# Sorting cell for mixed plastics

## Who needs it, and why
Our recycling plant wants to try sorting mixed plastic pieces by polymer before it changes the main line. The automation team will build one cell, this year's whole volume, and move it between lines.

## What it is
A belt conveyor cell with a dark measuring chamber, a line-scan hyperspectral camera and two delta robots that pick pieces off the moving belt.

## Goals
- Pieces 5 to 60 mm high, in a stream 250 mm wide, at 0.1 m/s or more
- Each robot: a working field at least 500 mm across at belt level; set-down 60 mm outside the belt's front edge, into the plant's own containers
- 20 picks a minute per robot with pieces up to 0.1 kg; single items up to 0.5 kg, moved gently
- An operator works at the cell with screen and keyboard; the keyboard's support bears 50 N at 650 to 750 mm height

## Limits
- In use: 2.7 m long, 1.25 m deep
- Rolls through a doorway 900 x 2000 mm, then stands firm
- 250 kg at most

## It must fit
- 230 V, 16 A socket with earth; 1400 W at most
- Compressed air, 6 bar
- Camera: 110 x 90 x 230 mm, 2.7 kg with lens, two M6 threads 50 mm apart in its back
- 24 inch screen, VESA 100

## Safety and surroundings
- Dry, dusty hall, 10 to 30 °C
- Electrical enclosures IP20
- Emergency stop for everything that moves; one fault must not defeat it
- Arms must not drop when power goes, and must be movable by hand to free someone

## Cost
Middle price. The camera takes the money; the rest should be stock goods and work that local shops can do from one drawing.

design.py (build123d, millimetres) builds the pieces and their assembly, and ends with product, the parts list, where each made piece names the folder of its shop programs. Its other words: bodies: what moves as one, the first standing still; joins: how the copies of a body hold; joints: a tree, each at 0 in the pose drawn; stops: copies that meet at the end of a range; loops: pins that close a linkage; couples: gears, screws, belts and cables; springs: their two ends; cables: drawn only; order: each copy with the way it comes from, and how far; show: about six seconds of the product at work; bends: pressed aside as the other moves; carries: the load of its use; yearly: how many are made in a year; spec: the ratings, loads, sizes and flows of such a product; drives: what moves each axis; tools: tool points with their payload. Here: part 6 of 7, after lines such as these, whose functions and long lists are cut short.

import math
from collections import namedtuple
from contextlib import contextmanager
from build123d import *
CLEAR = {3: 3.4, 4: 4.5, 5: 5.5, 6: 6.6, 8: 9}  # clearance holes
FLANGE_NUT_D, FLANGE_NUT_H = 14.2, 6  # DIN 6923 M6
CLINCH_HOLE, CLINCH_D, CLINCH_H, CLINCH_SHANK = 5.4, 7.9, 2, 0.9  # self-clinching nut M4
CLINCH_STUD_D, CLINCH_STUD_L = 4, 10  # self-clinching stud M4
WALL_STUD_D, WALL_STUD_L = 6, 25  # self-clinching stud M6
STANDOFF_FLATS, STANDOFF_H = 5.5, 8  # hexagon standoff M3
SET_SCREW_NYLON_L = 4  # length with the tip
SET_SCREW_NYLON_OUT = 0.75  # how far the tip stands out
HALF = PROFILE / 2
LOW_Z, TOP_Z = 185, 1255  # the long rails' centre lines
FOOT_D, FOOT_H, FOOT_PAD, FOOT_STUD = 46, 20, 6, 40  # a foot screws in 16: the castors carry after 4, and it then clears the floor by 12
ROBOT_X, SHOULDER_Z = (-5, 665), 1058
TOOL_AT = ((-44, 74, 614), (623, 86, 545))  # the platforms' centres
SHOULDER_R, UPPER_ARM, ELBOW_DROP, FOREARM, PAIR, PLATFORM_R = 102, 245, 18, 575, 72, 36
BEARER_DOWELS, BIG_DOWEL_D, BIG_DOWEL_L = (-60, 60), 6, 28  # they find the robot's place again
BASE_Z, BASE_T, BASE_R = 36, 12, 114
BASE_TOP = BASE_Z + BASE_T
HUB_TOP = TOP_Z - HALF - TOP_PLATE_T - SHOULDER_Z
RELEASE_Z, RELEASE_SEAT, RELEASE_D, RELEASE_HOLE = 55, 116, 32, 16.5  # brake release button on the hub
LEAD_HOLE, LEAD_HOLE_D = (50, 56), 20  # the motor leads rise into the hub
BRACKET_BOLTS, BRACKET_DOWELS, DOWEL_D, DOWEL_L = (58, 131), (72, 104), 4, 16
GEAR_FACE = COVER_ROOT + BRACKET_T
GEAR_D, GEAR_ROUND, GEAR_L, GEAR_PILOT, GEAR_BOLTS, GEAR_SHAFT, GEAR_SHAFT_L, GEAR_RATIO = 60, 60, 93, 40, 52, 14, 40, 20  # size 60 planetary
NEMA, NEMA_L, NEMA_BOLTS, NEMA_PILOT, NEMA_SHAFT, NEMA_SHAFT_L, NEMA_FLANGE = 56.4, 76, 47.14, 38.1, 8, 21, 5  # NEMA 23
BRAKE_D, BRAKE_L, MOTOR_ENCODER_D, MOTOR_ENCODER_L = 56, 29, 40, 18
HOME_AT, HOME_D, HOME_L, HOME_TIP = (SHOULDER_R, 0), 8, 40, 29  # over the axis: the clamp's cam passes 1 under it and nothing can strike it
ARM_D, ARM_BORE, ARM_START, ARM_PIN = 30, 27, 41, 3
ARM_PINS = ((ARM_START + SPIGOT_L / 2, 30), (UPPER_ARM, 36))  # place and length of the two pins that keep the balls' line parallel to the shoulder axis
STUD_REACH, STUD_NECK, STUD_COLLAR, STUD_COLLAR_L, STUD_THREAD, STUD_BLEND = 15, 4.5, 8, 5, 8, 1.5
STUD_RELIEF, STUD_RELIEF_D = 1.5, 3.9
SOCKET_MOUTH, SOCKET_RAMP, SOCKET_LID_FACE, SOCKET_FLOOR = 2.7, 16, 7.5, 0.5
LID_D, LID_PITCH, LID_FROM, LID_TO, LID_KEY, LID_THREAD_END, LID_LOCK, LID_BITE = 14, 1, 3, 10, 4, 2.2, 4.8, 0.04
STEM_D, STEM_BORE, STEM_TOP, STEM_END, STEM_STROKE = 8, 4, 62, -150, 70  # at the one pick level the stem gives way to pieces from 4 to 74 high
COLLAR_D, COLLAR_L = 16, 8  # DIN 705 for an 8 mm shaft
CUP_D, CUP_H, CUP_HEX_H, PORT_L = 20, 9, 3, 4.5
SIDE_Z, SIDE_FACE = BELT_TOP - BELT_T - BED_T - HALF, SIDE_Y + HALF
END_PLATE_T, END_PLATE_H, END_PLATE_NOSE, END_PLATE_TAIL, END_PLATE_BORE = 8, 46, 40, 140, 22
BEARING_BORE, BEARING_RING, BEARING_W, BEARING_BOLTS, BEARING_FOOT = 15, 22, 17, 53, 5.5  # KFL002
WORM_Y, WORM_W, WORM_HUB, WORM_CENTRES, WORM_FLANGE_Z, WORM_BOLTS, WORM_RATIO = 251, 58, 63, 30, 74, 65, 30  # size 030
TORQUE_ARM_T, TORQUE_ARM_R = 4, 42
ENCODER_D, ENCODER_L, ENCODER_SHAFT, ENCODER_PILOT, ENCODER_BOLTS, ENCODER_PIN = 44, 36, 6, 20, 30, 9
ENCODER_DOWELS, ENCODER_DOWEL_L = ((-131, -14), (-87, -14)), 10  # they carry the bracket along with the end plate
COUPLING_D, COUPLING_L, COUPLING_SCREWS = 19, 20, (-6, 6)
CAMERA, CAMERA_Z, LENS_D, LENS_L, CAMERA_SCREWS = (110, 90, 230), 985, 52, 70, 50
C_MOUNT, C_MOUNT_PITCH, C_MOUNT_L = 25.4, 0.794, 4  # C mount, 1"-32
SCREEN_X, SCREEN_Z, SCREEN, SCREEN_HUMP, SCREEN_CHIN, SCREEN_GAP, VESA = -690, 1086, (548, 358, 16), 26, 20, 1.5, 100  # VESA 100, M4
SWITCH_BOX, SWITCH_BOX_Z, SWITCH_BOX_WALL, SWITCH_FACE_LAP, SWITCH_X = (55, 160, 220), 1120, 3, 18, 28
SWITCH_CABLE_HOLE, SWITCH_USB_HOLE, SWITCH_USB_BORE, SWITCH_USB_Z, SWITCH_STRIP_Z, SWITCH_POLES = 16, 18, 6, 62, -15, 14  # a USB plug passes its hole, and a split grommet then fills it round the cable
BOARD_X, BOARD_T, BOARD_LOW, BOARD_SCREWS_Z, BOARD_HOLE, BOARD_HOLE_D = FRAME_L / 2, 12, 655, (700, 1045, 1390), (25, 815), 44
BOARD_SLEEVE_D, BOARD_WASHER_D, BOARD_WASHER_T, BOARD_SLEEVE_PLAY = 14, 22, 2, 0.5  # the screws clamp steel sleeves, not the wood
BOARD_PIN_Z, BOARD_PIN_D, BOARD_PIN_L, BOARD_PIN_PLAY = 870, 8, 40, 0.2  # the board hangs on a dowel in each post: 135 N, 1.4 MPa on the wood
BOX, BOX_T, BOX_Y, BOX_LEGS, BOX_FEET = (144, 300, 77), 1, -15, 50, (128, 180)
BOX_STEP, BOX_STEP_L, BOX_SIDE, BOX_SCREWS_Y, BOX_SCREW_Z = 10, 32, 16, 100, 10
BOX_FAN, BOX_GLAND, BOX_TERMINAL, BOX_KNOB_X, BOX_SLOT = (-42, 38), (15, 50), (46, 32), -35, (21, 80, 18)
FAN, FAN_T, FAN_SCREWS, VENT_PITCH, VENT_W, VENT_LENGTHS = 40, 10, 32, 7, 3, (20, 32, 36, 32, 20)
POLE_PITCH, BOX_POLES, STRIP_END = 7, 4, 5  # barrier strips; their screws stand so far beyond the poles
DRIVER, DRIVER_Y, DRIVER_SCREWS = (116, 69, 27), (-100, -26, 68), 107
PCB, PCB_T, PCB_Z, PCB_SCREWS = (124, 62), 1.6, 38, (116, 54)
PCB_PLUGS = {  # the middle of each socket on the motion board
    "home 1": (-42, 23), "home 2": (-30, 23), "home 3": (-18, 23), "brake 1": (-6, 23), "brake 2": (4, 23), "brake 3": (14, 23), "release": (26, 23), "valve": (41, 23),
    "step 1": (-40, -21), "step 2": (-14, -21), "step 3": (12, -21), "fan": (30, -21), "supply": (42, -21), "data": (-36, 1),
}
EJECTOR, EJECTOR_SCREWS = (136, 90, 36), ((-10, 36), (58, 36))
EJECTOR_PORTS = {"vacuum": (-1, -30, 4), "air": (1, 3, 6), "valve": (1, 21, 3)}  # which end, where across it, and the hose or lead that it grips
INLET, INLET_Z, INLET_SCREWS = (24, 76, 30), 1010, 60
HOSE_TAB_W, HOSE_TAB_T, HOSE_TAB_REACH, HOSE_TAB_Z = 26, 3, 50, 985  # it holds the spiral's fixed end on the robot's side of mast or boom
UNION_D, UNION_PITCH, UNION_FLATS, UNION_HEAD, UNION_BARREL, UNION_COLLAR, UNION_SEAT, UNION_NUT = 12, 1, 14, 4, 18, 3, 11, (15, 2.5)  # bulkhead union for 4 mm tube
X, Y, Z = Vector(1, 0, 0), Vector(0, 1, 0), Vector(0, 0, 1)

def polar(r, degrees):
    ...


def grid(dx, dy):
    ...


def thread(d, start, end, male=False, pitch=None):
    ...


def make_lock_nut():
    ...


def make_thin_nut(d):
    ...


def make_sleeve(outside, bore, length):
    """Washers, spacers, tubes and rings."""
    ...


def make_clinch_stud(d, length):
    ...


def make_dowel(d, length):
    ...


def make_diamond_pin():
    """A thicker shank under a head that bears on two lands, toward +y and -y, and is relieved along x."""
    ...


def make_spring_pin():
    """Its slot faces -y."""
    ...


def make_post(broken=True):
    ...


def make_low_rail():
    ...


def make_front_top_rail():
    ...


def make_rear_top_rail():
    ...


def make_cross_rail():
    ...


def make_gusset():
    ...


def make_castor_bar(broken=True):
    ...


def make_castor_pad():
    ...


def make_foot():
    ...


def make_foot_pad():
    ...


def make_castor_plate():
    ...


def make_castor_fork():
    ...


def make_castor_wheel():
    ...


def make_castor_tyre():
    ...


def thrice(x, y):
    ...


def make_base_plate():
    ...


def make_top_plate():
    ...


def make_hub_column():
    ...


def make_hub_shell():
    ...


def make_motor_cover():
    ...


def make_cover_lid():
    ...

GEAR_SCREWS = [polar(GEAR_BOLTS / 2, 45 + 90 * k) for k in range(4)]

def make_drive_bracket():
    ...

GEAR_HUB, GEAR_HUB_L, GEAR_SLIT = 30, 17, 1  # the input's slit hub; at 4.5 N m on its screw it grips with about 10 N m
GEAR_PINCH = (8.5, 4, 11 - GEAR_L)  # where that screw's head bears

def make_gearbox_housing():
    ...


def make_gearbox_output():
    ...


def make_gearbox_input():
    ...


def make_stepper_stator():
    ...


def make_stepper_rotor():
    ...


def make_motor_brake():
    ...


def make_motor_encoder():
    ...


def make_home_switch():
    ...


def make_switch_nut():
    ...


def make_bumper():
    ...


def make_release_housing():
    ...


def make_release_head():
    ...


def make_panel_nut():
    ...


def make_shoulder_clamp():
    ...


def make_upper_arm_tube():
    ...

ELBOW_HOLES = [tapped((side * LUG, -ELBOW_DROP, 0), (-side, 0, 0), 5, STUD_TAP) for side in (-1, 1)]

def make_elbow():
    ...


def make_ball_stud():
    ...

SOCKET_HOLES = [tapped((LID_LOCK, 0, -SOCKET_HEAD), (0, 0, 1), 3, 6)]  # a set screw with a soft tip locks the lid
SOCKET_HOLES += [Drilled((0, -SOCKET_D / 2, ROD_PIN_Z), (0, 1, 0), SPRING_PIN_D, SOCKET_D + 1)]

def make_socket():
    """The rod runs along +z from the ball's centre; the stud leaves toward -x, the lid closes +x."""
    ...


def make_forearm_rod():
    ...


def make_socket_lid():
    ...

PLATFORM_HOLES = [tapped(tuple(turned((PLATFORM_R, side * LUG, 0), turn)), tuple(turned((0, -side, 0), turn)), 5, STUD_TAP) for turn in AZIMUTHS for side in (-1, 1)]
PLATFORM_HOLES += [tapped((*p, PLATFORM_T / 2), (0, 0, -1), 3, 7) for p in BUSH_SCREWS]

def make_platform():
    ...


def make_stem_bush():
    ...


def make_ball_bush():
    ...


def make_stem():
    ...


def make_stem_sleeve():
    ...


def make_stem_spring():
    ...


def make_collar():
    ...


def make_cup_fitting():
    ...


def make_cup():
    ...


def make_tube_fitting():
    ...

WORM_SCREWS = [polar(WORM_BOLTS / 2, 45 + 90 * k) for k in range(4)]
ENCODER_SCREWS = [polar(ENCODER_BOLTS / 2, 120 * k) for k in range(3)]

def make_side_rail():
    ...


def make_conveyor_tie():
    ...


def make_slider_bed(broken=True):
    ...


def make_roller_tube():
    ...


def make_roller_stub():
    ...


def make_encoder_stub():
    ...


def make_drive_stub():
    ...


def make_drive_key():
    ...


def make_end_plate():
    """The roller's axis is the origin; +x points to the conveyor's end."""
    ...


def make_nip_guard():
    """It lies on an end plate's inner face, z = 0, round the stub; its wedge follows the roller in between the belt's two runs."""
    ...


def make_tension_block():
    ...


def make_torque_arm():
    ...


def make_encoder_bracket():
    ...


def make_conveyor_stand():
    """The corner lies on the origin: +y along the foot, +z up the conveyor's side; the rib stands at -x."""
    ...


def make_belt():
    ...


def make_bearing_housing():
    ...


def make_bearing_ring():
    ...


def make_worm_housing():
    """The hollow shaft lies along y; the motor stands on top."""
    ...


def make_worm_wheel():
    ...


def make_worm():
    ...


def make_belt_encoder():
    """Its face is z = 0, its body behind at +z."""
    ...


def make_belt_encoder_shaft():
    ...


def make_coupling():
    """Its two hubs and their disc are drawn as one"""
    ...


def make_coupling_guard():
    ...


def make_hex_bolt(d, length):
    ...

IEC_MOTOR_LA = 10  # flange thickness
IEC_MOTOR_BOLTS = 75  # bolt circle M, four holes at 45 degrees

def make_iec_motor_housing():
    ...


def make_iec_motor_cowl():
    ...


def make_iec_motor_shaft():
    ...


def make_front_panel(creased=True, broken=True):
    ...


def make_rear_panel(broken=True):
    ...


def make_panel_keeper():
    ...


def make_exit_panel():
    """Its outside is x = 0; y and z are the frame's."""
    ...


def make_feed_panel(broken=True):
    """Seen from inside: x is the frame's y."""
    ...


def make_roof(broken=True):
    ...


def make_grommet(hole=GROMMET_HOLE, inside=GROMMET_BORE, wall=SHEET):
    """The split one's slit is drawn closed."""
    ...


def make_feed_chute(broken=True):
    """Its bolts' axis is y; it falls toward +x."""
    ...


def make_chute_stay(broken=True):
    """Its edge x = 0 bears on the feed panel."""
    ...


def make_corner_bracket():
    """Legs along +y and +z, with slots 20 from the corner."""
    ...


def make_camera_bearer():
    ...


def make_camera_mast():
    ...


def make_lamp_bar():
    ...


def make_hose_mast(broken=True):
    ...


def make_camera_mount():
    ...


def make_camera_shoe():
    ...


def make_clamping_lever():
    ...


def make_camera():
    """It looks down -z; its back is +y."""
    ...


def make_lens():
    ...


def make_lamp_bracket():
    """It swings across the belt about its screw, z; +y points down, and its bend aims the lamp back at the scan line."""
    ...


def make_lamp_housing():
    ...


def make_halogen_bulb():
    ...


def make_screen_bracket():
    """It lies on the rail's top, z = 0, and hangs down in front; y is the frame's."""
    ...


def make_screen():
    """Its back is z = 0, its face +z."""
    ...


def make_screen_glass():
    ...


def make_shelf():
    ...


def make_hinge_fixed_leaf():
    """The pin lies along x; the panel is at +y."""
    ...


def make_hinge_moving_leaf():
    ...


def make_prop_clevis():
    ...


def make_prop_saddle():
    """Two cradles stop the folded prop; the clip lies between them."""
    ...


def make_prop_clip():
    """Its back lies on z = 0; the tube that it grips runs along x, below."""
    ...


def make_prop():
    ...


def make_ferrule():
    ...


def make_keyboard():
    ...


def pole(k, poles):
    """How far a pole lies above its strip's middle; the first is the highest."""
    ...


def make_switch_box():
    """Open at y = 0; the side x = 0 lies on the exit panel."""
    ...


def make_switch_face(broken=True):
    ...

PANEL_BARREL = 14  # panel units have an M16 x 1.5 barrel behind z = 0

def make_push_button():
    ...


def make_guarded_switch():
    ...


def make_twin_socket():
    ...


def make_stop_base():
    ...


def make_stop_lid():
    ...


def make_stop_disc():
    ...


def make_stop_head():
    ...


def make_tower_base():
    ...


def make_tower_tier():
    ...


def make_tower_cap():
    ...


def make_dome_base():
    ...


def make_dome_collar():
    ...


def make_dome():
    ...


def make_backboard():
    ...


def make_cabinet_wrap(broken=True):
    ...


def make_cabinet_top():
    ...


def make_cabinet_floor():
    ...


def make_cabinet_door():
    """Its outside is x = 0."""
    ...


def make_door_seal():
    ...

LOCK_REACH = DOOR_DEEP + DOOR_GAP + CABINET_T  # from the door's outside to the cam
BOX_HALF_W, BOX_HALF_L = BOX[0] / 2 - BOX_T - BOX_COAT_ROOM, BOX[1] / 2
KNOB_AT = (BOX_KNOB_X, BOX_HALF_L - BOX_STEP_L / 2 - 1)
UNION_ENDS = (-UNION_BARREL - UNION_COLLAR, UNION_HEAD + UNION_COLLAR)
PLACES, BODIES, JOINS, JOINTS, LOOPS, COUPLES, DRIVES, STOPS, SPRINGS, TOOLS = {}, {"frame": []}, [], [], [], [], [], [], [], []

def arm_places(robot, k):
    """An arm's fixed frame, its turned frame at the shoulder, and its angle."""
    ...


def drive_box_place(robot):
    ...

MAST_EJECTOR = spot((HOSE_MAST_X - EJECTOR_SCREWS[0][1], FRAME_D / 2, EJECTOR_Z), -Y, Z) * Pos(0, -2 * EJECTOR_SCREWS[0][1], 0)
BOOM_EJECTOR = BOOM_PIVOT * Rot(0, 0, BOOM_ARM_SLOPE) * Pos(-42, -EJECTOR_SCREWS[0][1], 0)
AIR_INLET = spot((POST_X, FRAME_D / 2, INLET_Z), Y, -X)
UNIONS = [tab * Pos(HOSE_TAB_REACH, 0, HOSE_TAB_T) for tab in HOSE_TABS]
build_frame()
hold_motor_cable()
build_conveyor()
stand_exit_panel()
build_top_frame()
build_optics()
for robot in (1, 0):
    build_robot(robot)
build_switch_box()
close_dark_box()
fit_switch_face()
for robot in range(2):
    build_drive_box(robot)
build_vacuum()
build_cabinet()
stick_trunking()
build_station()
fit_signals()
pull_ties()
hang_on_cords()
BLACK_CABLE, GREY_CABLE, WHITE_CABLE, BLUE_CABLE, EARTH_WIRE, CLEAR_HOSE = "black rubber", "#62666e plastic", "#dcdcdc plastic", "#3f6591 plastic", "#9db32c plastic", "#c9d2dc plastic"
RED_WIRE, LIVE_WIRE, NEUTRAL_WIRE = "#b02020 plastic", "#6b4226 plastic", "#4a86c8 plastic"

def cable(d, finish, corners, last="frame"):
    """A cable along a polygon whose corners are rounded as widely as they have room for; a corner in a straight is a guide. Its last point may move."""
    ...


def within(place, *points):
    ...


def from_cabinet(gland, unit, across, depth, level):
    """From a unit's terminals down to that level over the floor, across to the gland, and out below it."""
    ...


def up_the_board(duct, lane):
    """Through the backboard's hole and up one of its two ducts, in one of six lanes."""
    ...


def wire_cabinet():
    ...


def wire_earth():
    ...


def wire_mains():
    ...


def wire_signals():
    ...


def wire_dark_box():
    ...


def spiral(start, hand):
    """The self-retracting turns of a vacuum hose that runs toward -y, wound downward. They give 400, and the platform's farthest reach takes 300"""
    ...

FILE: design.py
def wire_robot(robot):
    box, centre, x = drive_box_place(robot), Pos(ROBOT_X[robot], 0, SHOULDER_Z), ROBOT_X[robot]
    board, wall = BOX_HALF_L - BOX_T - STANDOFF_H - PCB_T, BOX_T - BOX_HALF_L

    def from_board(plug, *onward):
        u, v = PCB_PLUGS[plug]
        return within(box, (u, board, PCB_Z + v), (u, board - 22, PCB_Z + v), *onward)

    def from_driver(k, plug, level):
        return [(32 * plug, DRIVER_Y[k] + DRIVER[1] / 2 - 7, z) for z in (BOX_T + 17, level)]

    def down_the_slot(across, row, level, low):
        return within(box, *[(across, BOX_SLOT[0] + 3.5 * row, z) for z in (level, 20, low)])

    strip, hub = (BOX_TERMINAL[0], wall + 11, BOX_TERMINAL[1] + pole(0, BOX_POLES)), HUB_TOP - TOP_Z + HALF - BOX_LEGS + SHOULDER_Z - 28
    loop = within(box, (BOX_GLAND[0], -212, BOX_GLAND[1]), (BOX_GLAND[0], -124, BOX_GLAND[1]), (4, -102, 52), (4, -66, 56), (56, -66, 56), (56, -102, 48), (strip[0], -122, strip[2]), strip)
    run = [(935 - 14 * robot, -225, 1275), (860, -215 + 12 * robot, 1290)] + [(x + u, -214 + 12 * robot - 22 * (u < 0), z) for u, z in ((190, 1280), (110, 1315), (45, 1280), (-62, 1280), (-48, 1332))][robot:]
    if robot == 0:
        run[2:2] = [(800, -222, 1280)]
    cable(7, GREY_CABLE, [*from_cabinet(f"robot {robot + 1}", "Terminal row-1", 2 - 18 * robot, 40, 34), *up_the_board(1, robot), *run, *loop])
    rear = [(925, 215 - 10 * robot, 1300), (820, 200 - 10 * robot, 1312), (790, 200 - 10 * robot, 1280)] + [(x + 160, 200, 1280), (x + 95, 195, 1310)] * (robot == 0)
    under = within(box, (58, 190, -4), (33, 110, -26))
    cable(4, BLUE_CABLE, [*from_cabinet(f"robot {robot + 1} data", "Computer-1", 10 + 12 * robot, 20, 40), *up_the_board(0, robot), *rear, *under, *reversed(from_board("data", (-20, 70, 66)) + down_the_slot(33, 0, 66, -26))])
    knob = (*KNOB_AT, BOX[2] + BOX_STEP - PANEL_BARREL)
    plus, minus, control = ([(strip[0] + 4, y, BOX_TERMINAL[1] + pole(k, BOX_POLES)) for y in (strip[1], -122)] for k in range(3))  # 48 V, 0 V, 24 V; the fourth pole is the brakes'
    cable(3, RED_WIRE, within(box, *plus, (62, -90, 44), (62, 80, 44), (knob[0] + 4, 105, 50), (knob[0] + 4, knob[1], 50), (knob[0] + 4, *knob[1:])))
    cable(4.5, BLACK_CABLE, from_board("supply", (64, 100, 26), (66, -100, 26), *reversed(control)))
    for finish, z in ((RED_WIRE, 1), (BLACK_CABLE, -1)):
        lead = from_board("fan", (20, 104, 36), (-62, 90, 36), (-64, -112, 34), (BOX_FAN[0], -124, BOX_FAN[1]), (BOX_FAN[0], wall + FAN_T, BOX_FAN[1]))
        cable(1.5, finish, [p + Z * z for p in lead])
    cable(3, BLACK_CABLE, from_board("release") + down_the_slot(23, 1, 61, hub) + within(centre, (RELEASE_SEAT - 45, 0, BASE_TOP + RELEASE_Z), (RELEASE_SEAT - 13, 0, BASE_TOP + RELEASE_Z)))
    for k in range(3):
        fixed = arm_places(robot, k)[0]

        def into_cover(u, v, level):
            return within(fixed, *[(LEAD_HOLE[0] + u, LEAD_HOLE[1] + v, z) for z in (BASE_TOP + 45, BASE_Z, level)])

        motor, brake, encoder = GEAR_FACE + GEAR_L + NEMA_L - 14, GEAR_FACE + GEAR_L + NEMA_L + BRAKE_L / 2, GEAR_FACE + GEAR_L + NEMA_L + BRAKE_L + 8
        cable(6, BLACK_CABLE, within(box, *from_driver(k, -1, 48)) + down_the_slot((3, 17, 10)[k], -1, 48, hub) + into_cover(-4, 0, 8) + within(fixed, (46, motor, 0), (SHOULDER_R - NEMA / 2, motor, 0)))
        cable(4, GREY_CABLE, within(box, *from_driver(k, 0, 40)) + down_the_slot((-14, -25, -19.5)[k], -1, 40, hub) + into_cover(3, 4, 14) + within(fixed, (63, encoder, 8), (SHOULDER_R - 18.3, encoder, 8)))
        cable(3, BLACK_CABLE, from_board(f"brake {k + 1}") + down_the_slot(4 * k, 1, 61, hub) + into_cover(3, -4, -8) + within(fixed, (60, brake, -8), (SHOULDER_R - 26.8, brake, -8)))
        cable(3, GREY_CABLE, from_board(f"home {k + 1}") + down_the_slot(4 * k - 20, 1, 61, hub) + within(fixed, (*HOME_AT, HOME_TIP + HOME_L + 40), (*HOME_AT, HOME_TIP + HOME_L)))
        cable(4, WHITE_CABLE, from_board(f"step {k + 1}", (9 * k - 10, 109, 38), *reversed(from_driver(k, 1, 38))))
        back = [(u + 9, v, z) for u, v, z in from_driver(k, -1, 31)]
        cable(3, BLACK_CABLE, within(box, *back, (52 + 3.2 * k, back[1][1] - 14, 31), (52 + 3.2 * k, -104, 32), *reversed(minus)))
        cable(3, RED_WIRE, within(box, (knob[0] - 4 + 3 * (k == 1), knob[1] + 4 * (k - 1), knob[2]), (knob[0] - 4, knob[1] + 4 * (k - 1), 44 + 4 * k), *[(u - 9, v, z) for u, v, z in reversed(from_driver(k, -1, 36))]))
    ejector, mouth = (MAST_EJECTOR, BOOM_EJECTOR)[robot], [EJECTOR[0] / 2 + s for s in (-6, 8, 34)]
    ports = {job: within(ejector, *[(side * s, y, -EJECTOR[2] / 2) for s in mouth]) for job, (side, y, _) in EJECTOR_PORTS.items()}
    valve = ([(-60, 200, 1290), (-90, 322, 1292)], [(x - 33, 240, 1215), (700, 318, 1226), (925, 318, 1190), (930, 335, 900), (925, 375, 790)])[robot]
    cable(3, BLACK_CABLE, from_board("valve", (-10, 60, 70)) + down_the_slot(-33, 0, 70, -24) + within(box, (-33, 170, -24)) + valve + ports["valve"][::-1])
    outlet = within(AIR_INLET, *[(0, INLET[1] / 2 + rise, 22 - 14 * robot) for rise in (-4, 8, 50)])
    air = ([(900, 330, 1190), (780, 314, 1241), (60, 314, 1241), (-30, 330, 1262)], [(900, 322, 1110), (904, 328, 900), (894, 378, 790)])[robot]
    cable(6, (BLUE_CABLE, CLEAR_HOSE)[robot], outlet + air + ports["air"][::-1])
    fitting, finish = Vector(TOOL_AT[robot]) + Z * (STEM_TOP + 4), (BLUE_CABLE, CLEAR_HOSE)[robot]
    rear = within(UNIONS[robot], (0, 0, -58), (0, 0, UNION_ENDS[0] + UNION_SEAT))
    fixed = ([(ports["vacuum"][-1].X, rear[0].Y, HOSE_TAB_Z)], [(rear[0].X, rear[0].Y, 690)])[robot]
    cable(4, finish, [*ports["vacuum"], *fixed, *rear])
    *seat, start = within(UNIONS[robot], *[(0, 0, z) for z in (UNION_ENDS[1] - UNION_SEAT, UNION_ENDS[1], 42)])
    turns = spiral(start, (-1, 1)[robot])
    span = ([turns[-1] + (0, -25, -3), (-150, 185, 880), (-110, 160, 810)], [turns[-1] + (0, -25, -3), (592, 225, 575), (612, 140, 695)])[robot]
    cable(4, finish, [*seat, *turns, *span, fitting + Z * 60, fitting + Z * 15, fitting], f"robot {robot + 1} stem")


wire_cabinet()
wire_earth()
wire_mains()
wire_signals()
wire_dark_box()
for robot in range(2):
    wire_robot(robot)


# ================================================================ the pieces
def made(folder, material, finish, **more):
    return {"folder": folder, "material": material, "finish": finish, **more}


def bought(name, material, finish, grams, **more):
    return {"bought": name, "material": material, "finish": finish, "grams": grams, **more}


def threads_of(holes):
    return [thread(hole.tap, hole.at, Vector(hole.at) + Vector(hole.along) * hole.thread) for hole in holes if hole.tap]


EXTRUDED, MILLED, STAINLESS, WHITE, BLACK = "aluminium 6063-T6", "aluminium 6061-T6", "stainless steel 304", "#ecebe8 plastic", "#2c2f31 plastic"
FOOT = "levelling foot M8 x 40, steel base 46, rubber pad, 200 kg"
CASTOR = "braked swivel castor 100 with a red polyurethane tyre, 150 kg"
PLANETARY = "planetary gearbox size 60, 20:1, 40 N m, 10 arcmin, NEMA 23 input with clamping hub, shaft 14 with key"
STEPPER = "closed-loop NEMA 23 stepper motor 56 x 76, 1.9 N m, 2.8 A, with 24 V spring brake of 1 N m and 1000 line encoder with index"
RELEASE = "push button in a housing, M16 mount, momentary, 2 poles, 24 V 3 A"
CUP = "vacuum suction cup 20 mm, flat, nitrile, M5 male, 11 N"
BEARING = "flange bearing unit KFL002, bore 15, sealed"
WORM = "worm gearbox reducer size 030, 30:1, hollow shaft 14, flange 63 B14"
BELT_MOTOR = "IEC induction motor 63 B14, 0.18 kW, 1350 rpm, 230 V in delta"
BELT_ENCODER = "incremental rotary encoder 44, 1024 lines, 24 V, shaft 6"
HYPERSPECTRAL = "line-scan hyperspectral camera 380 to 1740 nm, C mount, 24 V 25 W"
LAMP = "halogen reflector lamp 12 V 75 W, 60 degree flood with frosted glass, in its housing"
MONITOR = "24 inch monitor 230 V 25 W, VESA 100"
SHELF_HINGE = "torque hinge 50, cranked, stainless, 3 N m"
STOP = "emergency stop in a grey box, 40 mm head, 2 NC, 240 V 3 A"
TOWER = "signal tower 40, three LED tiers, 24 V 3 W"
DOME = "infrared dome camera on its junction box, powered over Ethernet, 48 V 4 W"
DOOR_HINGE = "weld-on lift-off hinge 10 x 40 with ribs"
LOCK = "quarter-turn cabinet lock M16, cam 36"
M16_BARREL = thread(16, (0, 0, 0), (0, 0, -PANEL_BARREL), True, 1.5)
PIECES = {
    "Post": made("post", EXTRUDED, "aluminium"),
    "Low rail": made("low_rail", EXTRUDED, "aluminium"),
    "Front top rail": made("front_top_rail", EXTRUDED, "aluminium"),
    "Rear top rail": made("rear_top_rail", EXTRUDED, "aluminium"),
    "Cross rail": made("cross_rail", EXTRUDED, "aluminium"),
    "Gusset": made("gusset", "aluminium 5052-H32", "aluminium"),
    "Castor bar": made("castor_bar", "mild steel S235", "#3a403c paint"),
    "Castor pad": made("castor_pad", MILLED, "aluminium"),

    "Foot": bought(FOOT, "zinc steel", "zinc steel", 110, threads=[thread(8, (0, 0, FOOT_H), (0, 0, FOOT_H + FOOT_STUD), True)]),
    "Foot pad": bought(FOOT, "rubber", "black rubber", 12),
    "Castor plate": bought(CASTOR, "zinc steel", "zinc steel", 295),
    "Castor fork": bought(CASTOR, "zinc steel", "zinc steel", 424),
    "Castor wheel": bought(CASTOR, "pa6", "#26282c plastic", 120),
    "Castor tyre": bought(CASTOR, "polyurethane", "#8a2328 plastic", 78),
    "Base plate": made("base_plate", MILLED, "aluminium", threads=[thread(HOME_D, (*p, BASE_T), (*p, 0), pitch=1) for p in thrice(*HOME_AT)]),
    "Top plate": made("top_plate", MILLED, "aluminium"),
    "Hub column": made("hub_column", MILLED, "aluminium"),
    "Hub shell": made("hub_shell", "PA12", WHITE),
    "Motor cover": made("motor_cover", "PA12", WHITE),
    "Cover lid": made("cover_lid", "PA12", WHITE),
    "Drive bracket": made("drive_bracket", MILLED, "aluminium"),
    "Shoulder clamp": made("shoulder_clamp", MILLED, "aluminium"),
    "Elbow": made("elbow", MILLED, "aluminium", threads=threads_of(ELBOW_HOLES)),
    "Platform": made("platform", MILLED, "aluminium", threads=threads_of(PLATFORM_HOLES)),
    "Ball stud": made("ball_stud", "stainless steel 303", "stainless steel", threads=[thread(5, (0, 0, STUD_REACH + STUD_RELIEF), (0, 0, STUD_REACH + STUD_THREAD), True)]),
    "Socket": made("socket", "PA6", WHITE, threads=[thread(LID_D, (SOCKET_LID_FACE, 0, 0), (LID_THREAD_END, 0, 0), pitch=LID_PITCH), *threads_of(SOCKET_HOLES)]),
    "Socket lid": made("socket_lid", "acetal (POM)", WHITE, threads=[thread(LID_D, (0, 0, LID_FROM), (0, 0, LID_TO), True, LID_PITCH)]),
    "Stem bush": made("stem_bush", "acetal (POM)", "#c9dc78 plastic"),
    "Stem": made("stem", "hardened shaft steel", "ground steel"),
    "Stem spring": made("stem_spring", STAINLESS, "stainless steel"),
    "Stem sleeve": made("stem_sleeve", "acetal (POM)", "black plastic"),
    "Upper arm tube": bought("carbon fibre tube 30 x 27, cut to 209 and cross drilled", "carbon fibre", "#1f2124 plastic", 44),
    "Forearm rod": bought("carbon fibre tube 12 x 10, cut to 531 and cross drilled", "carbon fibre", "#1a1c1f plastic", 28),
    "Gearbox housing": bought(PLANETARY, "steel", "steel", 720, threads=[thread(5, (*p, 0), (*p, -12)) for p in GEAR_SCREWS] + [thread(4, (*p, -GEAR_L), (*p, 10 - GEAR_L)) for p in grid(NEMA_BOLTS, NEMA_BOLTS)]),
    "Gearbox output": bought(PLANETARY, "steel", "ground steel", 330),
    "Gearbox input": bought(PLANETARY, "steel", "steel", 150, threads=[thread(4, (GEAR_PINCH[0], -GEAR_SLIT / 2, GEAR_PINCH[2]), (GEAR_PINCH[0], -12, GEAR_PINCH[2]))]),
    "Stepper stator": bought(STEPPER, "laminated steel", "black paint", 780),
    "Stepper rotor": bought(STEPPER, "steel", "ground steel", 300),
    "Motor brake": bought(STEPPER, "steel", "zinc steel", 340),
    "Motor encoder": bought(STEPPER, "abs", "black plastic", 35),
    "Home switch": bought("inductive proximity switch M8 x 1, flush, 2 mm to any metal, NPN, 24 V", "brass", "nickel", 18, threads=[thread(HOME_D, (0, 0, 0), (0, 0, HOME_L), True, 1)]),
    "Switch nut": bought("thin hexagon nut M8 x 1, ISO 8675", "brass", "nickel", 3, threads=[thread(HOME_D, (0, 0, 0), (0, 0, HOME_D / 2), pitch=1)]),
    "Bumper": bought("self-adhesive buffer pad 25 x 10 x 4, polyurethane of 90 Shore A", "polyurethane", "black rubber", 1.2),
    "Release button": bought(RELEASE, "pa6", "black plastic", 30, threads=[thread(16, (0, 0, 0), (0, 0, -13), True, 1.5)]),
    "Release head": bought(RELEASE, "pa6", "#7a2230 plastic", 8),
    "Panel nut": bought("panel lock nut M16 x 1.5", "pa6", "black plastic", 2, threads=[thread(16, (0, 0, 0), (0, 0, 5), pitch=1.5)]),
    "Stem collar": bought("shaft collar DIN 705 A8", "steel", "blackened steel", 9, threads=[thread(4, (COLLAR_D / 2, 0, COLLAR_L / 2), (STEM_D / 2, 0, COLLAR_L / 2))]),
    "Ball bush": bought("linear ball bush 8 x 15 x 45, long, 431 N", "bearing steel", "ground steel", 31),
    "Cup fitting": bought(CUP, "brass", "nickel", 2.2, threads=[thread(5, (0, 0, 0), (0, 0, PORT_L), True)]),
    "Suction cup": bought(CUP, "nitrile rubber", "black rubber", 0.85, flexible=True),
    "Tube fitting": bought("push-in pneumatic fitting M5, 4 mm tube, straight, 10 bar", "brass", "nickel", 4, threads=[thread(5, (0, 0, 0), (0, 0, -PORT_L), True)]),
    "Dowel 4x16": {"bought": "ISO2338 4x16"},
    "Diamond pin 4x16": bought("diamond locating pin with small head, hardened and ground, shank 5 p6 x 8, head 3.98 x 8", "steel", "ground steel", 1.7),
    "Dowel 3x30": {"bought": "ISO2338 3x30"},
    "Dowel 3x36": {"bought": "ISO2338 3x36"},
    "Dowel 4x10": {"bought": "ISO2338 4x10"},
    "Dowel 6x28": {"bought": "ISO2338 6x28"},
    "Dowel 8x40": {"bought": "ISO2338 8x40"},
    "Spring pin": bought("slotted spring pin ISO 8752 3 x 20, heavy duty, 6.32 kN", "stainless spring steel", "stainless steel", 0.66, flexible=True),
    "Side rail": made("side_rail", EXTRUDED, "aluminium"),
    "Conveyor tie": made("conveyor_tie", EXTRUDED, "aluminium"),
    "Camera bearer": made("camera_bearer", EXTRUDED, "aluminium"),
    "Camera mast": made("camera_mast", EXTRUDED, "aluminium"),
    "Lamp bar": made("lamp_bar", EXTRUDED, "aluminium"),
    "Hose mast": made("hose_mast", EXTRUDED, "aluminium"),
    "Slider bed": made("slider_bed", STAINLESS, "stainless steel"),
    "Roller tube": made("roller_tube", MILLED, "aluminium"),
    "Roller stub": made("roller_stub", "steel C45", "blackened steel"),
    "Drive stub": made("drive_stub", "steel C45", "blackened steel"),
    "Encoder stub": made("encoder_stub", "steel C45", "blackened steel"),
    "End plate": made("end_plate", MILLED, "aluminium"),
    "Tension block": made("tension_block", "brass C360", "brass"),
    "Torque arm": made("torque_arm", "mild steel S235", "zinc steel"),
    "Encoder bracket": made("encoder_bracket", STAINLESS, "stainless steel"),
    "Conveyor stand": made("conveyor_stand", "mild steel S235", "zinc steel"),
    "Belt": bought("conveyor belt, black PVC on polyester, 320 x 2 x 3925, stretched 0.3 % as fitted, closed by a spiral lace and its pin under a flap", "rubber", "#343b43 rubber", 2900),
    "Bearing housing": bought(BEARING, "zinc", "zinc steel", 70),
    "Bearing ring": bought(BEARING, "steel", "ground steel", 25, threads=[thread(4, (BEARING_RING / 2, 0, BEARING_W - 3), (BEARING_BORE / 2, 0, BEARING_W - 3))]),
    "Worm housing": bought(WORM, "aluminium", "#3d6a9c paint", 700, threads=[thread(6, (x, -WORM_W / 2, z), (x, 11 - WORM_W / 2, z)) for x, z in WORM_SCREWS]),
    "Worm wheel": bought(WORM, "bronze", "bronze", 300),
    "Worm": bought(WORM, "steel", "ground steel", 200),
    "Belt motor": bought(BELT_MOTOR, "aluminium", "grey paint", 3784, threads=[thread(5, (*p, 0), (*p, -IEC_MOTOR_LA)) for p in (polar(IEC_MOTOR_BOLTS / 2, 45 + 90 * k) for k in range(4))]),
    "Belt motor cowl": bought(BELT_MOTOR, "mild steel", "black paint", 129),
    "Belt motor shaft": bought(BELT_MOTOR, "steel C45", "steel", 387),
    "Drive key": bought("parallel key DIN 6885 form A, 5 x 5 x 25", "steel", "steel", 4.7),
    "Torque arm spacer": bought("spacer sleeve 12 x 6.6 x 20", "steel", "zinc steel", 12),
    "Shaft washer": bought("shaft end washer 22 x 5.5 x 2", "steel", "zinc steel", 5),
    "Belt encoder": bought(BELT_ENCODER, "aluminium", "black paint", 130, threads=[thread(3, (*p, 0), (*p, 7)) for p in ENCODER_SCREWS]),
    "Belt encoder shaft": bought(BELT_ENCODER, "stainless steel", "ground steel", 8),
    "Coupling": bought("Oldham coupling 19 x 20, bores 6 and 6, for 1.2 mm of offset", "aluminium", "aluminium", 13, threads=[thread(4, (COUPLING_D / 2, 0, z), (ENCODER_SHAFT / 2, 0, z)) for z in COUPLING_SCREWS]),
    "Thin nut M5": {"bought": "ISO4035 M5"},
    "Thin nut M8": {"bought": "ISO4035 M8"},
    "Clinch stud M4": {"bought": "STUD M4x10"},
    "Clinch stud M6": {"bought": "STUD M6x25"},
    "Coupling guard": made("coupling_guard", "PA12", BLACK),
    "Nip guard": made("nip_guard", "PA12", BLACK),
    "Hex bolt M5x16": {"bought": "ISO4017 M5x16"},
    "Lock nut M4": {"bought": "ISO10511 M4"},
    "Washer M6": {"bought": "ISO7089 M6"},
    "Front panel": made("front_panel", STAINLESS, "stainless steel"),
    "Rear panel": made("rear_panel", STAINLESS, "stainless steel"),
    "Exit panel": made("exit_panel", STAINLESS, "stainless steel"),
    "Feed panel": made("feed_panel", STAINLESS, "stainless steel"),
    "Roof": made("roof", STAINLESS, "stainless steel"),
    "Feed chute": made("feed_chute", STAINLESS, "stainless steel"),
    "Chute stay": made("chute_stay", STAINLESS, "stainless steel"),
    "Panel keeper": made("panel_keeper", STAINLESS, "stainless steel"),
    "Switch face": made("switch_face", STAINLESS, "stainless steel"),
    "Grommet": bought("rubber cable grommet 30 x 24 for 1.2 sheet", "rubber", "black rubber", 4),
    "Split grommet": bought("split rubber cable grommet 18 x 6 for a 3 mm wall", "rubber", "black rubber", 3.3),
    "Corner bracket": bought("die-cast corner bracket for profile 40", "aluminium", "aluminium", 32),
    "Camera mount": made("camera_mount", "aluminium A356", "aluminium"),
    "Camera shoe": made("camera_shoe", MILLED, "aluminium"),
    "Lamp bracket": made("lamp_bracket", "aluminium 5052-H32", "aluminium"),
    "Clamping lever": bought("clamping lever with stud M6 x 20", "zinc", "black paint", 36, threads=[thread(6, (0, 0, 0), (0, 0, -20), True)]),
    "Camera": bought(HYPERSPECTRAL, "aluminium", "#2b3a4a paint", 2400, threads=[thread(6, (0, CAMERA[1] / 2, z), (0, CAMERA[1] / 2 - 12, z)) for z in (-CAMERA_SCREWS / 2, CAMERA_SCREWS / 2)]
                     + [thread(C_MOUNT, (0, 0, -CAMERA[2] / 2), (0, 0, C_MOUNT_L + 2 - CAMERA[2] / 2), pitch=C_MOUNT_PITCH)]),
    "Lens": bought("C-mount lens 16 mm, f/1.4, visible to short-wave infrared", "aluminium", "black paint", 300, threads=[thread(C_MOUNT, (0, 0, 0), (0, 0, C_MOUNT_L), True, C_MOUNT_PITCH)]),
    "Lamp nut": bought("brass lock nut M16 x 1.5", "brass", "nickel", 6, threads=[thread(16, (0, 0, 0), (0, 0, 5), pitch=1.5)]),
    "Lamp housing": bought(LAMP, "aluminium", "black paint", 180, threads=[thread(16, (0, 0, 0), (0, 0, -12), True, 1.5)]),
    "Halogen bulb": bought(LAMP, "glass", "clear", 35),
    "Screen bracket": made("screen_bracket", "aluminium 5052-H32", "aluminium"),
    "Shelf": made("shelf", "phenolic laminate", "#f4f4f4 plastic"),
    "Prop clevis": made("prop_clevis", "PA12", BLACK),
    "Prop saddle": made("prop_saddle", "PA12", BLACK),
    "Prop": made("prop", STAINLESS, "stainless steel"),
    "Switch box": made("switch_box", "PA12", BLACK),
    "Screen": bought(MONITOR, "abs", "#2a2d30 plastic", 3000, threads=[thread(4, (*p, 0), (*p, 10)) for p in grid(VESA, VESA)]),
    "Screen glass": bought(MONITOR, "glass", "#141616 paint", 600),
    "Hinge fixed leaf": bought(SHELF_HINGE, "stainless steel", "stainless steel", 28),
    "Hinge moving leaf": bought(SHELF_HINGE, "stainless steel", "stainless steel", 18),
    "Ferrule": bought("rubber ferrule for 16 mm tube", "rubber", "black rubber", 10),
    "Prop clip": bought("spring steel tool clip for 16 mm tube", "spring steel", "zinc steel", 2.9, flexible=True),
    "Keyboard": bought("USB keyboard, 5 V", "abs", "#34373b plastic", 550),
    "Push button": bought("stainless push button M16, momentary, 24 V 3 A", "stainless steel", "stainless steel", 18, threads=[M16_BARREL]),
    "Guarded switch": bought("main switch under a red guard, 2 poles, M16, 24 V 10 A", "pa6", "#a01828 plastic", 25, threads=[M16_BARREL]),
    "Data socket": bought("twin USB panel socket, M16", "abs", "white plastic", 15, threads=[M16_BARREL]),
    "Service socket": bought("twin service panel socket, M16", "abs", "black plastic", 15, threads=[M16_BARREL]),
    "Stop base": bought(STOP, "abs", "#b4b6b8 plastic", 70),
    "Stop lid": bought(STOP, "abs", "#b4b6b8 plastic", 75),
    "Stop disc": bought(STOP, "abs", "#d8c22a plastic", 3),
    "Stop head": bought(STOP, "abs", "#d42a38 plastic", 14),
    "Tower base": bought(TOWER, "pa6", "black plastic", 90, threads=[thread(8, (0, 0, 0), (0, 0, -25), True)]),
    "Tower green": bought(TOWER, "pc", "#135c33 plastic", 25),
    "Tower amber": bought(TOWER, "pc", "#e06a14 plastic", 25),
    "Tower red": bought(TOWER, "pc", "#a3122a plastic", 25),
    "Tower cap": bought(TOWER, "pa6", "black plastic", 8),
    "Dome base": bought(DOME, "abs", "#26282c plastic", 60),
    "Dome collar": bought(DOME, "abs", "#c4c4c6 plastic", 120),
    "Dome": bought(DOME, "pc", "#1c1e22 plastic", 110),
    "Backboard": made("backboard", "plywood", "#c49a74 plywood"),
    "Board sleeve": bought("spacer sleeve 14 x 6.6 x 12", "steel", "zinc steel", 11),
    "Board washer": bought("washer for timber ISO 7094, 22 x 6.6 x 2", "steel", "zinc steel", 5.4),
    "Cabinet wrap": made("cabinet_wrap", "steel DC01", "#b9bba5 paint"),
    "Cabinet top": made("cabinet_top", "steel DC01", "#b9bba5 paint"),
    "Cabinet floor": made("cabinet_floor", "steel DC01", "#b9bba5 paint"),
    "Cabinet door": made("cabinet_door", "steel DC01", "#b9bba5 paint"),
    "Door seal": bought("self-adhesive foam sealing strip 16 x 4, 1.9 m", "foam", "black rubber", 14),
    "Filter fan": bought("cabinet filter fan 24 V 5 W, 25 m3/h, snaps into 92 x 92", "abs", "#c8c9c4 plastic", 210),
    "Exit filter": bought("cabinet exit filter, snaps into 92 x 92", "abs", "#c8c9c4 plastic", 90),
    "Dark box fan": bought("filter fan 24 V 10 W, 105 m3/h, snaps into 177 x 177", "abs", "#2c2f31 plastic", 800),
    "Mounting plate": made("mounting_plate", "galvanised steel DX51D", "zinc steel"),
    "Door hinge pin": bought(DOOR_HINGE, "mild steel", "blackened steel", 14),
    "Door hinge eye": bought(DOOR_HINGE, "mild steel", "blackened steel", 11),
    "Lock body": bought(LOCK, "zinc", "chrome", 22, threads=[thread(16, (0, 0, 0), (0, 0, -20), True, 1.5)]),
    "Lock plug": bought(LOCK, "zinc", "chrome", 12, threads=[thread(4, (0, 0, -LOCK_REACH - 1.9), (0, 0, 8 - LOCK_REACH))]),
    "Lock cam": bought(LOCK, "steel", "zinc steel", 10),
    "Plate spacer": bought("spacer sleeve 16 x 6.6 x 10", "steel", "zinc steel", 13),
    "Din rail": bought("DIN rail 35 x 7.5, 445 long", "steel", "zinc steel", 150),
    "Isolator": bought("main switch, 2 poles, 230 V 25 A, clips on a DIN rail", "pa6", "#d9d9d6 plastic", 150),
    "Residual breaker": bought("residual-current breaker 230 V 25 A, 30 mA, clips on a DIN rail", "pa6", "#d9d9d6 plastic", 220),
    "Drive breaker": bought("circuit breaker 230 V C10, clips on a DIN rail", "pa6", "#d9d9d6 plastic", 110),
    "Circuit breaker": bought("circuit breaker 230 V C6, clips on a DIN rail", "pa6", "#d9d9d6 plastic", 110),
    "Safety relay": bought("two-channel safety relay 24 V, three safety contacts, monitored manual reset with feedback loop, clips on a DIN rail", "pa6", "#e2c321 plastic", 190),
    "Contactor": bought("contactor, 3 poles and a mirror contact, 230 V 18 A, coil 24 V, clips on a DIN rail", "pa6", "#4a4d52 plastic", 320),
    "Lamp relay": bought("relay on its socket, contact 230 V 16 A, coil 24 V, clips on a DIN rail", "pa6", "#3f6591 plastic", 70),
    "Supply 24 V": bought("slim power supply 230 V to 24 V 240 W, 10 A, clips on a DIN rail", "pa6", "aluminium", 600),
    "Supply 12 V": bought("slim power supply 230 V to 12 V 192 W, 16 A, clips on a DIN rail", "pa6", "aluminium", 600),
    "Fuse row": bought("nine fuse terminals with their fuses, 4 x 10 A, 2 x 4 A and 3 x 2 A, clips on a DIN rail", "pa6", "#8b8f94 plastic", 165),
    "Terminal row": bought("three-deck terminal block, 48 poles with earth, 2.5 mm2, clips on a DIN rail", "pa6", "#8b8f94 plastic", 380),
    "Supply 48 V": bought("slim power supply 230 V to 48 V 480 W, 10 A, clips on a DIN rail", "pa6", "aluminium", 830),
    "Inverter": bought("frequency inverter 230 V 0.37 kW with safe torque off, clips on a DIN rail", "pa6", "#33363b plastic", 900),
    "Computer": bought("fanless industrial computer 24 V 45 W, four Ethernet ports, one with power, clips on a DIN rail", "pa6", "black paint", 1300),
    "Encoder counter": bought("encoder counter 24 V with Ethernet, clips on a DIN rail", "pa6", "#3f7a4d plastic", 140),
    "Signal module": bought("Ethernet input and output module 24 V, 8 inputs, 8 outputs of 0.5 A, clips on a DIN rail", "pa6", "#3f7a4d plastic", 150),
    "End clamp": bought("end clamp, clips on a DIN rail", "pa6", "#8b8f94 plastic", 12),
    "Earth lug": bought("crimp ring terminal M4, earth lug, 4 mm2", "copper", "tin", 1.1),
    "Earth bar": bought("earth terminal bar, 12 ways of 16 mm2, 63 A", "brass", "brass", 120),
    "Large washer M4": bought("serrated contact washer 12 x 4.3 x 1", "steel", "zinc steel", 0.8),
    "Gland": {"bought": "GLAND M16"},
    "Cable entry": bought("split cable entry frame for a 36 x 65 cut-out, with six slit inserts", "pa6", "black plastic", 90),
    "Socket strip": bought("three-way mains socket 230 V 16 A, on its cord", "pp", "#d8d8d2 plastic", 160),
    "Mains plug": bought("mains plug 230 V 16 A with earth, on its cord", "pvc", "black plastic", 60),
    "Long trunking": made("long_trunking", "PVC", "#e6e6e8 plastic"),
    "Short trunking": made("short_trunking", "PVC", "#e6e6e8 plastic"),
    "Drive box": made("drive_box", "steel DC01", "#e4e4e4 paint"),
    "Drive box hood": made("drive_box_hood", "steel DC01", "#566064 paint"),
    "Motion board": made("motion_board", "FR4", "green plastic"),
    "Slot grommet": bought("oval rubber cable grommet 80 x 18 for 1 mm sheet", "rubber", "black rubber", 3),
    "Box leg": bought("hexagon spacer M4 x 50, male and female, steel", "steel", "zinc steel", 15, threads=[thread(4, (0, 0, 0), (0, 0, -8), True), thread(4, (0, 0, BOX_LEGS), (0, 0, BOX_LEGS - 10))]),
    "Board standoff": bought("hexagon standoff M3 x 8, tapped through, brass", "brass", "nickel", 1.3, threads=[thread(3, (0, 0, 0), (0, 0, STANDOFF_H))]),
    "Stepper driver": bought("closed-loop stepper driver 48 V 5 A, step and direction, 24 V enable input, with ready and index outputs", "aluminium", "black paint", 230),
    "Fan": bought("cooling fan 40 x 10, 24 V 1 W", "pbt", "black plastic", 14),
    "Terminal strip": bought("barrier terminal strip, 4 poles, 20 A", "pa6", "black plastic", 16),
    "Switch strip": bought("barrier terminal strip, 14 poles, 20 A", "pa6", "black plastic", 46),
    "Power knob": bought("rotary on-off switch M16, 48 V 10 A", "pa6", "black plastic", 20, threads=[M16_BARREL]),
    "Boom bracket": made("boom_bracket", "mild steel S235", "#4b4f58 paint"),
    "Boom block": made("boom_block", MILLED, "aluminium"),
    "Boom rod": made("boom_rod", STAINLESS, "stainless steel"),
    "Boom spacer": made("boom_spacer", MILLED, "aluminium"),
    "Hose tab": made("hose_tab", "aluminium 5052-H32", "aluminium"),
    "Hose union": bought("push-in bulkhead union M12 x 1, 4 mm tube, vacuum to 10 bar", "brass", "nickel", 16, threads=[thread(UNION_D, (0, 0, 0), (0, 0, -UNION_BARREL), True, UNION_PITCH)]),
    "Union nut": bought("hex lock nut M12x1, 15 across flats, 2.5 high", "brass", "nickel", 1.9, threads=[thread(UNION_D, (0, 0, 0), (0, 0, UNION_NUT[1]), pitch=UNION_PITCH)]),
    "Robot bearer": made("robot_bearer", EXTRUDED, "aluminium"),
    "Air inlet": bought("pressure regulator with shut-off, 0.5 to 8 bar, coupling plug in, two 6 mm outlets", "aluminium", "black paint", 130),
    "Arm tie": bought("cable tie 7.6 x 150, natural", "pa6", "#d9d6c8 plastic", 1.2, flexible=True),
    "Rail tie": bought("cable tie 3.8 x 250, black", "pa6", "black plastic", 1.2, flexible=True),
    "Post tie": bought("cable tie 3.8 x 200, natural", "pa6", "#d9d6c8 plastic", 1, flexible=True),
    "P-clip": bought("nylon P-clip 7 mm, 10 wide, M4, black", "pa6", "black plastic", 0.7, flexible=True),
    "Ejector": bought("compact vacuum ejector with filter, NPN vacuum switch and solenoid valve 24 V 1.5 W, 6 bar, 85 % vacuum, push-in ports of 6 for air and 4 for vacuum", "pbt", "#e4e2e2 plastic", 340),
    "Button screw M3x5": {"bought": "ISO7380 M3x5"},
    "Button screw M3x8": {"bought": "ISO7380 M3x8"},
    "Button screw M3x10": {"bought": "ISO7380 M3x10"},
    "Button screw M4x6": {"bought": "ISO7380 M4x6"},
    "Button screw M4x8": {"bought": "ISO7380 M4x8"},
    "Button screw M4x10": {"bought": "ISO7380 M4x10"},
    "Button screw M4x12": {"bought": "ISO7380 M4x12"},
    "Button screw M4x14": {"bought": "ISO7380 M4x14"},
    "Button screw M4x16": {"bought": "ISO7380 M4x16"},
    "Button screw M4x20": {"bought": "ISO7380 M4x20"},
    "Button screw M5x12": {"bought": "ISO7380 M5x12"},
    "Button screw M5x20": {"bought": "ISO7380 M5x20"},
    "Button screw M6x8": {"bought": "ISO7380 M6x8"},
    "Button screw M6x12": {"bought": "ISO7380 M6x12"},
    "Button screw M6x16": {"bought": "ISO7380 M6x16"},
    "Button screw M6x20": {"bought": "ISO7380 M6x20"},
    "Button screw M6x25": {"bought": "ISO7380 M6x25"},
    "Button screw M8x35": {"bought": "ISO7380 M8x35"},
    "Cap screw M3x30": {"bought": "ISO4762 M3x30"},
    "Cap screw M4x12": {"bought": "ISO4762 M4x12"},
    "Cap screw M4x35": {"bought": "ISO4762 M4x35"},
    "Cap screw M4x40": {"bought": "ISO4762 M4x40"},
    "Cap screw M4x45": {"bought": "ISO4762 M4x45"},
    "Cap screw M5x25": {"bought": "ISO4762 M5x25"},
    "Cap screw M6x40": {"bought": "ISO4762 M6x40"},
    "Cap screw M6x60": {"bought": "ISO4762 M6x60"},
    "Cap screw M8x50": {"bought": "ISO4762 M8x50"},
    "Clinch nut M4": {"bought": "CLINCH M4"},
    "Hard clinch nut M4": bought("hardened self-clinching nut M4 for stainless sheet, from 1 mm, to 90 HRB", "precipitation-hardened stainless steel", "stainless steel", 0.65, threads=[thread(4, (0, 0, CLINCH_H), (0, 0, -CLINCH_SHANK))]),
    "Nut M4": {"bought": "ISO4032 M4"},
    "Nut M6": {"bought": "ISO4032 M6"},
    "Flange nut M6": bought("serrated flange nut M6, DIN 6923", "steel", "zinc steel", 3.8, threads=[thread(6, (0, 0, 0), (0, 0, FLANGE_NUT_H))]),
    "Set screw M3x4": bought("set screw with nylon tip M3 x 4, socket 1.5", "steel, 45H", "blackened steel", 0.11, threads=[thread(3, (0, 0, SET_SCREW_NYLON_OUT), (0, 0, SET_SCREW_NYLON_L), True)]),
    "Set screw tip": bought("set screw with nylon tip M3 x 4, socket 1.5", "pa66", "white nylon", 0.003),
    "Set screw M4x4": {"bought": "ISO4026 M4x4"},
    "Set screw M4x6": {"bought": "ISO4026 M4x6"},
    "Set screw M5x40": {"bought": "ISO4026 M5x40"},
    "Slot nut M4": bought("hammer nut for profile 40, slot 8, M4, steel", "mild steel", "zinc steel", 4.6, threads=[thread(4, (0, 0, 2.2), (0, 0, -5))]),
    "Slot nut M6": bought("hammer nut for profile 40, slot 8, M6, steel", "mild steel", "zinc steel", 4.6, threads=[thread(6, (0, 0, 2.2), (0, 0, -5))]),
    "Sunk screw M3x8": {"bought": "ISO10642 M3x8"},
    "Sunk screw M6x16": {"bought": "ISO10642 M6x16"},
    "Sunk screw M6x20": {"bought": "ISO10642 M6x20"},
    "Sunk screw M6x25": {"bought": "ISO10642 M6x25"},
    "Sunk screw M8x25": {"bought": "ISO10642 M8x25"},
    "Tapping screw 2.9x6.5": {"bought": "TAPPING 2.9x6.5"},
    "Tapping screw 2.9x9.5": {"bought": "TAPPING 2.9x9.5"},
    "Tapping screw 4.2x9.5": {"bought": "TAPPING 4.2x9.5"},
    "Tapping screw 4.2x19": {"bought": "TAPPING 4.2x19"},
}


def copies(piece, shape):
    return [place * shape for place in PLACES[piece]]


if __name__ == "__main__":
    assembly = Compound(children=[
        *copies("Post", make_post()),  # Post
        *copies("Low rail", make_low_rail()),  # Low rail
        *copies("Front top rail", make_front_top_rail()),  # Front top rail
        *copies("Rear top rail", make_rear_top_rail()),  # Rear top rail
        *copies("Cross rail", make_cross_rail()),  # Cross rail
        *copies("Gusset", make_gusset()),  # Gusset
        *copies("Castor bar", make_castor_bar()),  # Castor bar
        *copies("Castor pad", make_castor_pad()),  # Castor pad
        *copies("Foot", make_foot()),  # Foot
        *copies("Foot pad", make_foot_pad()),  # Foot pad
        *copies("Castor plate", make_castor_plate()),  # Castor plate
        *copies("Castor fork", make_castor_fork()),  # Castor fork
        *copies("Castor wheel", make_castor_wheel()),  # Castor wheel
        *copies("Castor tyre", make_castor_tyre()),  # Castor tyre
        *copies("Base plate", make_base_plate()),  # Base plate
        *copies("Top plate", make_top_plate()),  # Top plate
        *copies("Hub column", make_hub_column()),  # Hub column
        *copies("Hub shell", make_hub_shell()),  # Hub shell
        *copies("Motor cover", make_motor_cover()),  # Motor cover
        *copies("Cover lid", make_cover_lid()),  # Cover lid
        *copies("Drive bracket", make_drive_bracket()),  # Drive bracket
        *copies("Shoulder clamp", make_shoulder_clamp()),  # Shoulder clamp
        *copies("Elbow", make_elbow()),  # Elbow
        *copies("Platform", make_platform()),  # Platform
        *copies("Ball stud", make_ball_stud()),  # Ball stud
        *copies("Socket", make_socket()),  # Socket
        *copies("Socket lid", make_socket_lid()),  # Socket lid
        *copies("Stem bush", make_stem_bush()),  # Stem bush
        *copies("Stem", make_stem()),  # Stem
        *copies("Stem spring", make_stem_spring()),  # Stem spring
        *copies("Stem sleeve", make_stem_sleeve()),  # Stem sleeve
        *copies("Upper arm tube", make_upper_arm_tube()),  # Upper arm tube
        *copies("Forearm rod", make_forearm_rod()),  # Forearm rod
        *copies("Gearbox housing", make_gearbox_housing()),  # Gearbox housing
        *copies("Gearbox output", make_gearbox_output()),  # Gearbox output
        *copies("Gearbox input", make_gearbox_input()),  # Gearbox input
        *copies("Stepper stator", make_stepper_stator()),  # Stepper stator
        *copies("Stepper rotor", make_stepper_rotor()),  # Stepper rotor
        *copies("Motor brake", make_motor_brake()),  # Motor brake
        *copies("Motor encoder", make_motor_encoder()),  # Motor encoder
        *copies("Home switch", make_home_switch()),  # Home switch
        *copies("Switch nut", make_switch_nut()),  # Switch nut
        *copies("Bumper", make_bumper()),  # Bumper
        *copies("Release button", make_release_housing()),  # Release button
        *copies("Release head", make_release_head()),  # Release head
        *copies("Panel nut", make_panel_nut()),  # Panel nut
        *copies("Stem collar", make_collar()),  # Stem collar
        *copies("Ball bush", make_ball_bush()),  # Ball bush
        *copies("Cup fitting", make_cup_fitting()),  # Cup fitting
        *copies("Suction cup", make_cup()),  # Suction cup
        *copies("Tube fitting", make_tube_fitting()),  # Tube fitting
        *copies("Dowel 4x16", make_dowel(DOWEL_D, DOWEL_L)),  # Dowel 4x16
        *copies("Diamond pin 4x16", make_diamond_pin()),  # Diamond pin 4x16
        *copies("Dowel 3x30", make_dowel(ARM_PIN, ARM_PINS[0][1])),  # Dowel 3x30
        *copies("Dowel 3x36", make_dowel(ARM_PIN, ARM_PINS[1][1])),  # Dowel 3x36
        *copies("Dowel 4x10", make_dowel(DOWEL_D, ENCODER_DOWEL_L)),  # Dowel 4x10
        *copies("Dowel 6x28", make_dowel(BIG_DOWEL_D, BIG_DOWEL_L)),  # Dowel 6x28
        *copies("Dowel 8x40", make_dowel(BOARD_PIN_D, BOARD_PIN_L)),  # Dowel 8x40
        *copies("Spring pin", make_spring_pin()),  # Spring pin
        *copies("Side rail", make_side_rail()),  # Side rail
        *copies("Conveyor tie", make_conveyor_tie()),  # Conveyor tie
        *copies("Camera bearer", make_camera_bearer()),  # Camera bearer
        *copies("Camera mast", make_camera_mast()),  # Camera mast
        *copies("Lamp bar", make_lamp_bar()),  # Lamp bar
        *copies("Hose mast", make_hose_mast()),  # Hose mast
        *copies("Slider bed", make_slider_bed()),  # Slider bed
        *copies("Roller tube", make_roller_tube()),  # Roller tube
        *copies("Roller stub", make_roller_stub()),  # Roller stub
        *copies("Drive stub", make_drive_stub()),  # Drive stub
        *copies("Encoder stub", make_encoder_stub()),  # Encoder stub
        *copies("End plate", make_end_plate()),  # End plate
        *copies("Tension block", make_tension_block()),  # Tension block
        *copies("Torque arm", make_torque_arm()),  # Torque arm
        *copies("Encoder bracket", make_encoder_bracket()),  # Encoder bracket
        *copies("Conveyor stand", make_conveyor_stand()),  # Conveyor stand
        *copies("Belt", make_belt()),  # Belt
        *copies("Bearing housing", make_bearing_housing()),  # Bearing housing
        *copies("Bearing ring", make_bearing_ring()),  # Bearing ring
        *copies("Worm housing", make_worm_housing()),  # Worm housing
        *copies("Worm wheel", make_worm_wheel()),  # Worm wheel
        *copies("Worm", make_worm()),  # Worm
        *copies("Belt motor", make_iec_motor_housing()),  # Belt motor
        *copies("Belt motor cowl", make_iec_motor_cowl()),  # Belt motor cowl
        *copies("Belt motor shaft", make_iec_motor_shaft()),  # Belt motor shaft
        *copies("Drive key", make_drive_key()),  # Drive key
        *copies("Torque arm spacer", make_sleeve(12, CLEAR[6], WORM_Y - WORM_W / 2 - TORQUE_ARM_T - SIDE_FACE - END_PLATE_T)),  # Torque arm spacer
        *copies("Shaft washer", make_sleeve(22, CLEAR[5], 2)),  # Shaft washer
        *copies("Belt encoder", make_belt_encoder()),  # Belt encoder
        *copies("Belt encoder shaft", make_belt_encoder_shaft()),  # Belt encoder shaft
        *copies("Coupling", make_coupling()),  # Coupling
        *copies("Thin nut M5", make_thin_nut(5)),  # Thin nut M5
        *copies("Thin nut M8", make_thin_nut(8)),  # Thin nut M8
        *copies("Clinch stud M4", make_clinch_stud(CLINCH_STUD_D, CLINCH_STUD_L)),  # Clinch stud M4
        *copies("Clinch stud M6", make_clinch_stud(WALL_STUD_D, WALL_STUD_L)),  # Clinch stud M6
        *copies("Coupling guard", make_coupling_guard()),  # Coupling guard
        *copies("Nip guard", make_nip_guard()),  # Nip guard
        *copies("Hex bolt M5x16", make_hex_bolt(5, 16)),  # Hex bolt M5x16
        *copies("Lock nut M4", make_lock_nut()),  # Lock nut M4
        *copies("Washer M6", make_sleeve(12, 6.4, 1.6)),  # Washer M6
        *copies("Front panel", make_front_panel()),  # Front panel
        *copies("Rear panel", make_rear_panel()),  # Rear panel
        *copies("Exit panel", make_exit_panel()),  # Exit panel
        *copies("Feed panel", make_feed_panel()),  # Feed panel
        *copies("Roof", make_roof()),  # Roof
        *copies("Feed chute", make_feed_chute()),  # Feed chute
        *copies("Chute stay", make_chute_stay()),  # Chute stay
        *copies("Panel keeper", make_panel_keeper()),  # Panel keeper
        *copies("Switch face", make_switch_face()),  # Switch face
        *copies("Grommet", make_grommet()),  # Grommet
        *copies("Split grommet", make_grommet(SWITCH_USB_HOLE, SWITCH_USB_BORE, SWITCH_BOX_WALL)),  # Split grommet
        *copies("Corner bracket", make_corner_bracket()),  # Corner bracket
        *copies("Camera mount", make_camera_mount()),  # Camera mount
        *copies("Camera shoe", make_camera_shoe()),  # Camera shoe
        *copies("Lamp bracket", make_lamp_bracket()),  # Lamp bracket
        *copies("Clamping lever", make_clamping_lever()),  # Clamping lever
        *copies("Camera", make_camera()),  # Camera
        *copies("Lens", make_lens()),  # Lens
        *copies("Lamp nut", make_panel_nut()),  # Lamp nut
        *copies("Lamp housing", make_lamp_housing()),  # Lamp housing
        *copies("Halogen bulb", make_halogen_bulb()),  # Halogen bulb
        *copies("Screen bracket", make_screen_bracket()),  # Screen bracket
        *copies("Shelf", make_shelf()),  # Shelf
        *copies("Prop clevis", make_prop_clevis()),  # Prop clevis
        *copies("Prop saddle", make_prop_saddle()),  # Prop saddle
        *copies("Prop", make_prop()),  # Prop
        *copies("Switch box", make_switch_box()),  # Switch box
        *copies("Screen", make_screen()),  # Screen
        *copies("Screen glass", make_screen_glass()),  # Screen glass
        *copies("Hinge fixed leaf", make_hinge_fixed_leaf()),  # Hinge fixed leaf
        *copies("Hinge moving leaf", make_hinge_moving_leaf()),  # Hinge moving leaf
        *copies("Ferrule", make_ferrule()),  # Ferrule
        *copies("Prop clip", make_prop_clip()),  # Prop clip
        *copies("Keyboard", make_keyboard()),  # Keyboard

        *copies("Push button", make_push_button()),  # Push button
        *copies("Guarded switch", make_guarded_switch()),  # Guarded switch
        *copies("Data socket", make_twin_socket()),  # Data socket
        *copies("Service socket", make_twin_socket()),  # Service socket
        *copies("Stop base", make_stop_base()),  # Stop base
        *copies("Stop lid", make_stop_lid()),  # Stop lid
        *copies("Stop disc", make_stop_disc()),  # Stop disc
        *copies("Stop head", make_stop_head()),  # Stop head
        *copies("Tower base", make_tower_base()),  # Tower base
        *copies("Tower green", make_tower_tier()),  # Tower green
        *copies("Tower amber", make_tower_tier()),  # Tower amber
        *copies("Tower red", make_tower_tier()),  # Tower red
        *copies("Tower cap", make_tower_cap()),  # Tower cap
        *copies("Dome base", make_dome_base()),  # Dome base
        *copies("Dome collar", make_dome_collar()),  # Dome collar
        *copies("Dome", make_dome()),  # Dome
        *copies("Backboard", make_backboard()),  # Backboard
        *copies("Board sleeve", make_sleeve(BOARD_SLEEVE_D, CLEAR[6], BOARD_T)),  # Board sleeve
        *copies("Board washer", make_sleeve(BOARD_WASHER_D, CLEAR[6], BOARD_WASHER_T)),  # Board washer
        *copies("Cabinet wrap", make_cabinet_wrap()),  # Cabinet wrap
        *copies("Cabinet top", make_cabinet_top()),  # Cabinet top
        *copies("Cabinet floor", make_cabinet_floor()),  # Cabinet floor
        *copies("Cabinet door", make_cabinet_door()),  # Cabinet door
        *copies("Door seal", make_door_seal()),  # Door seal
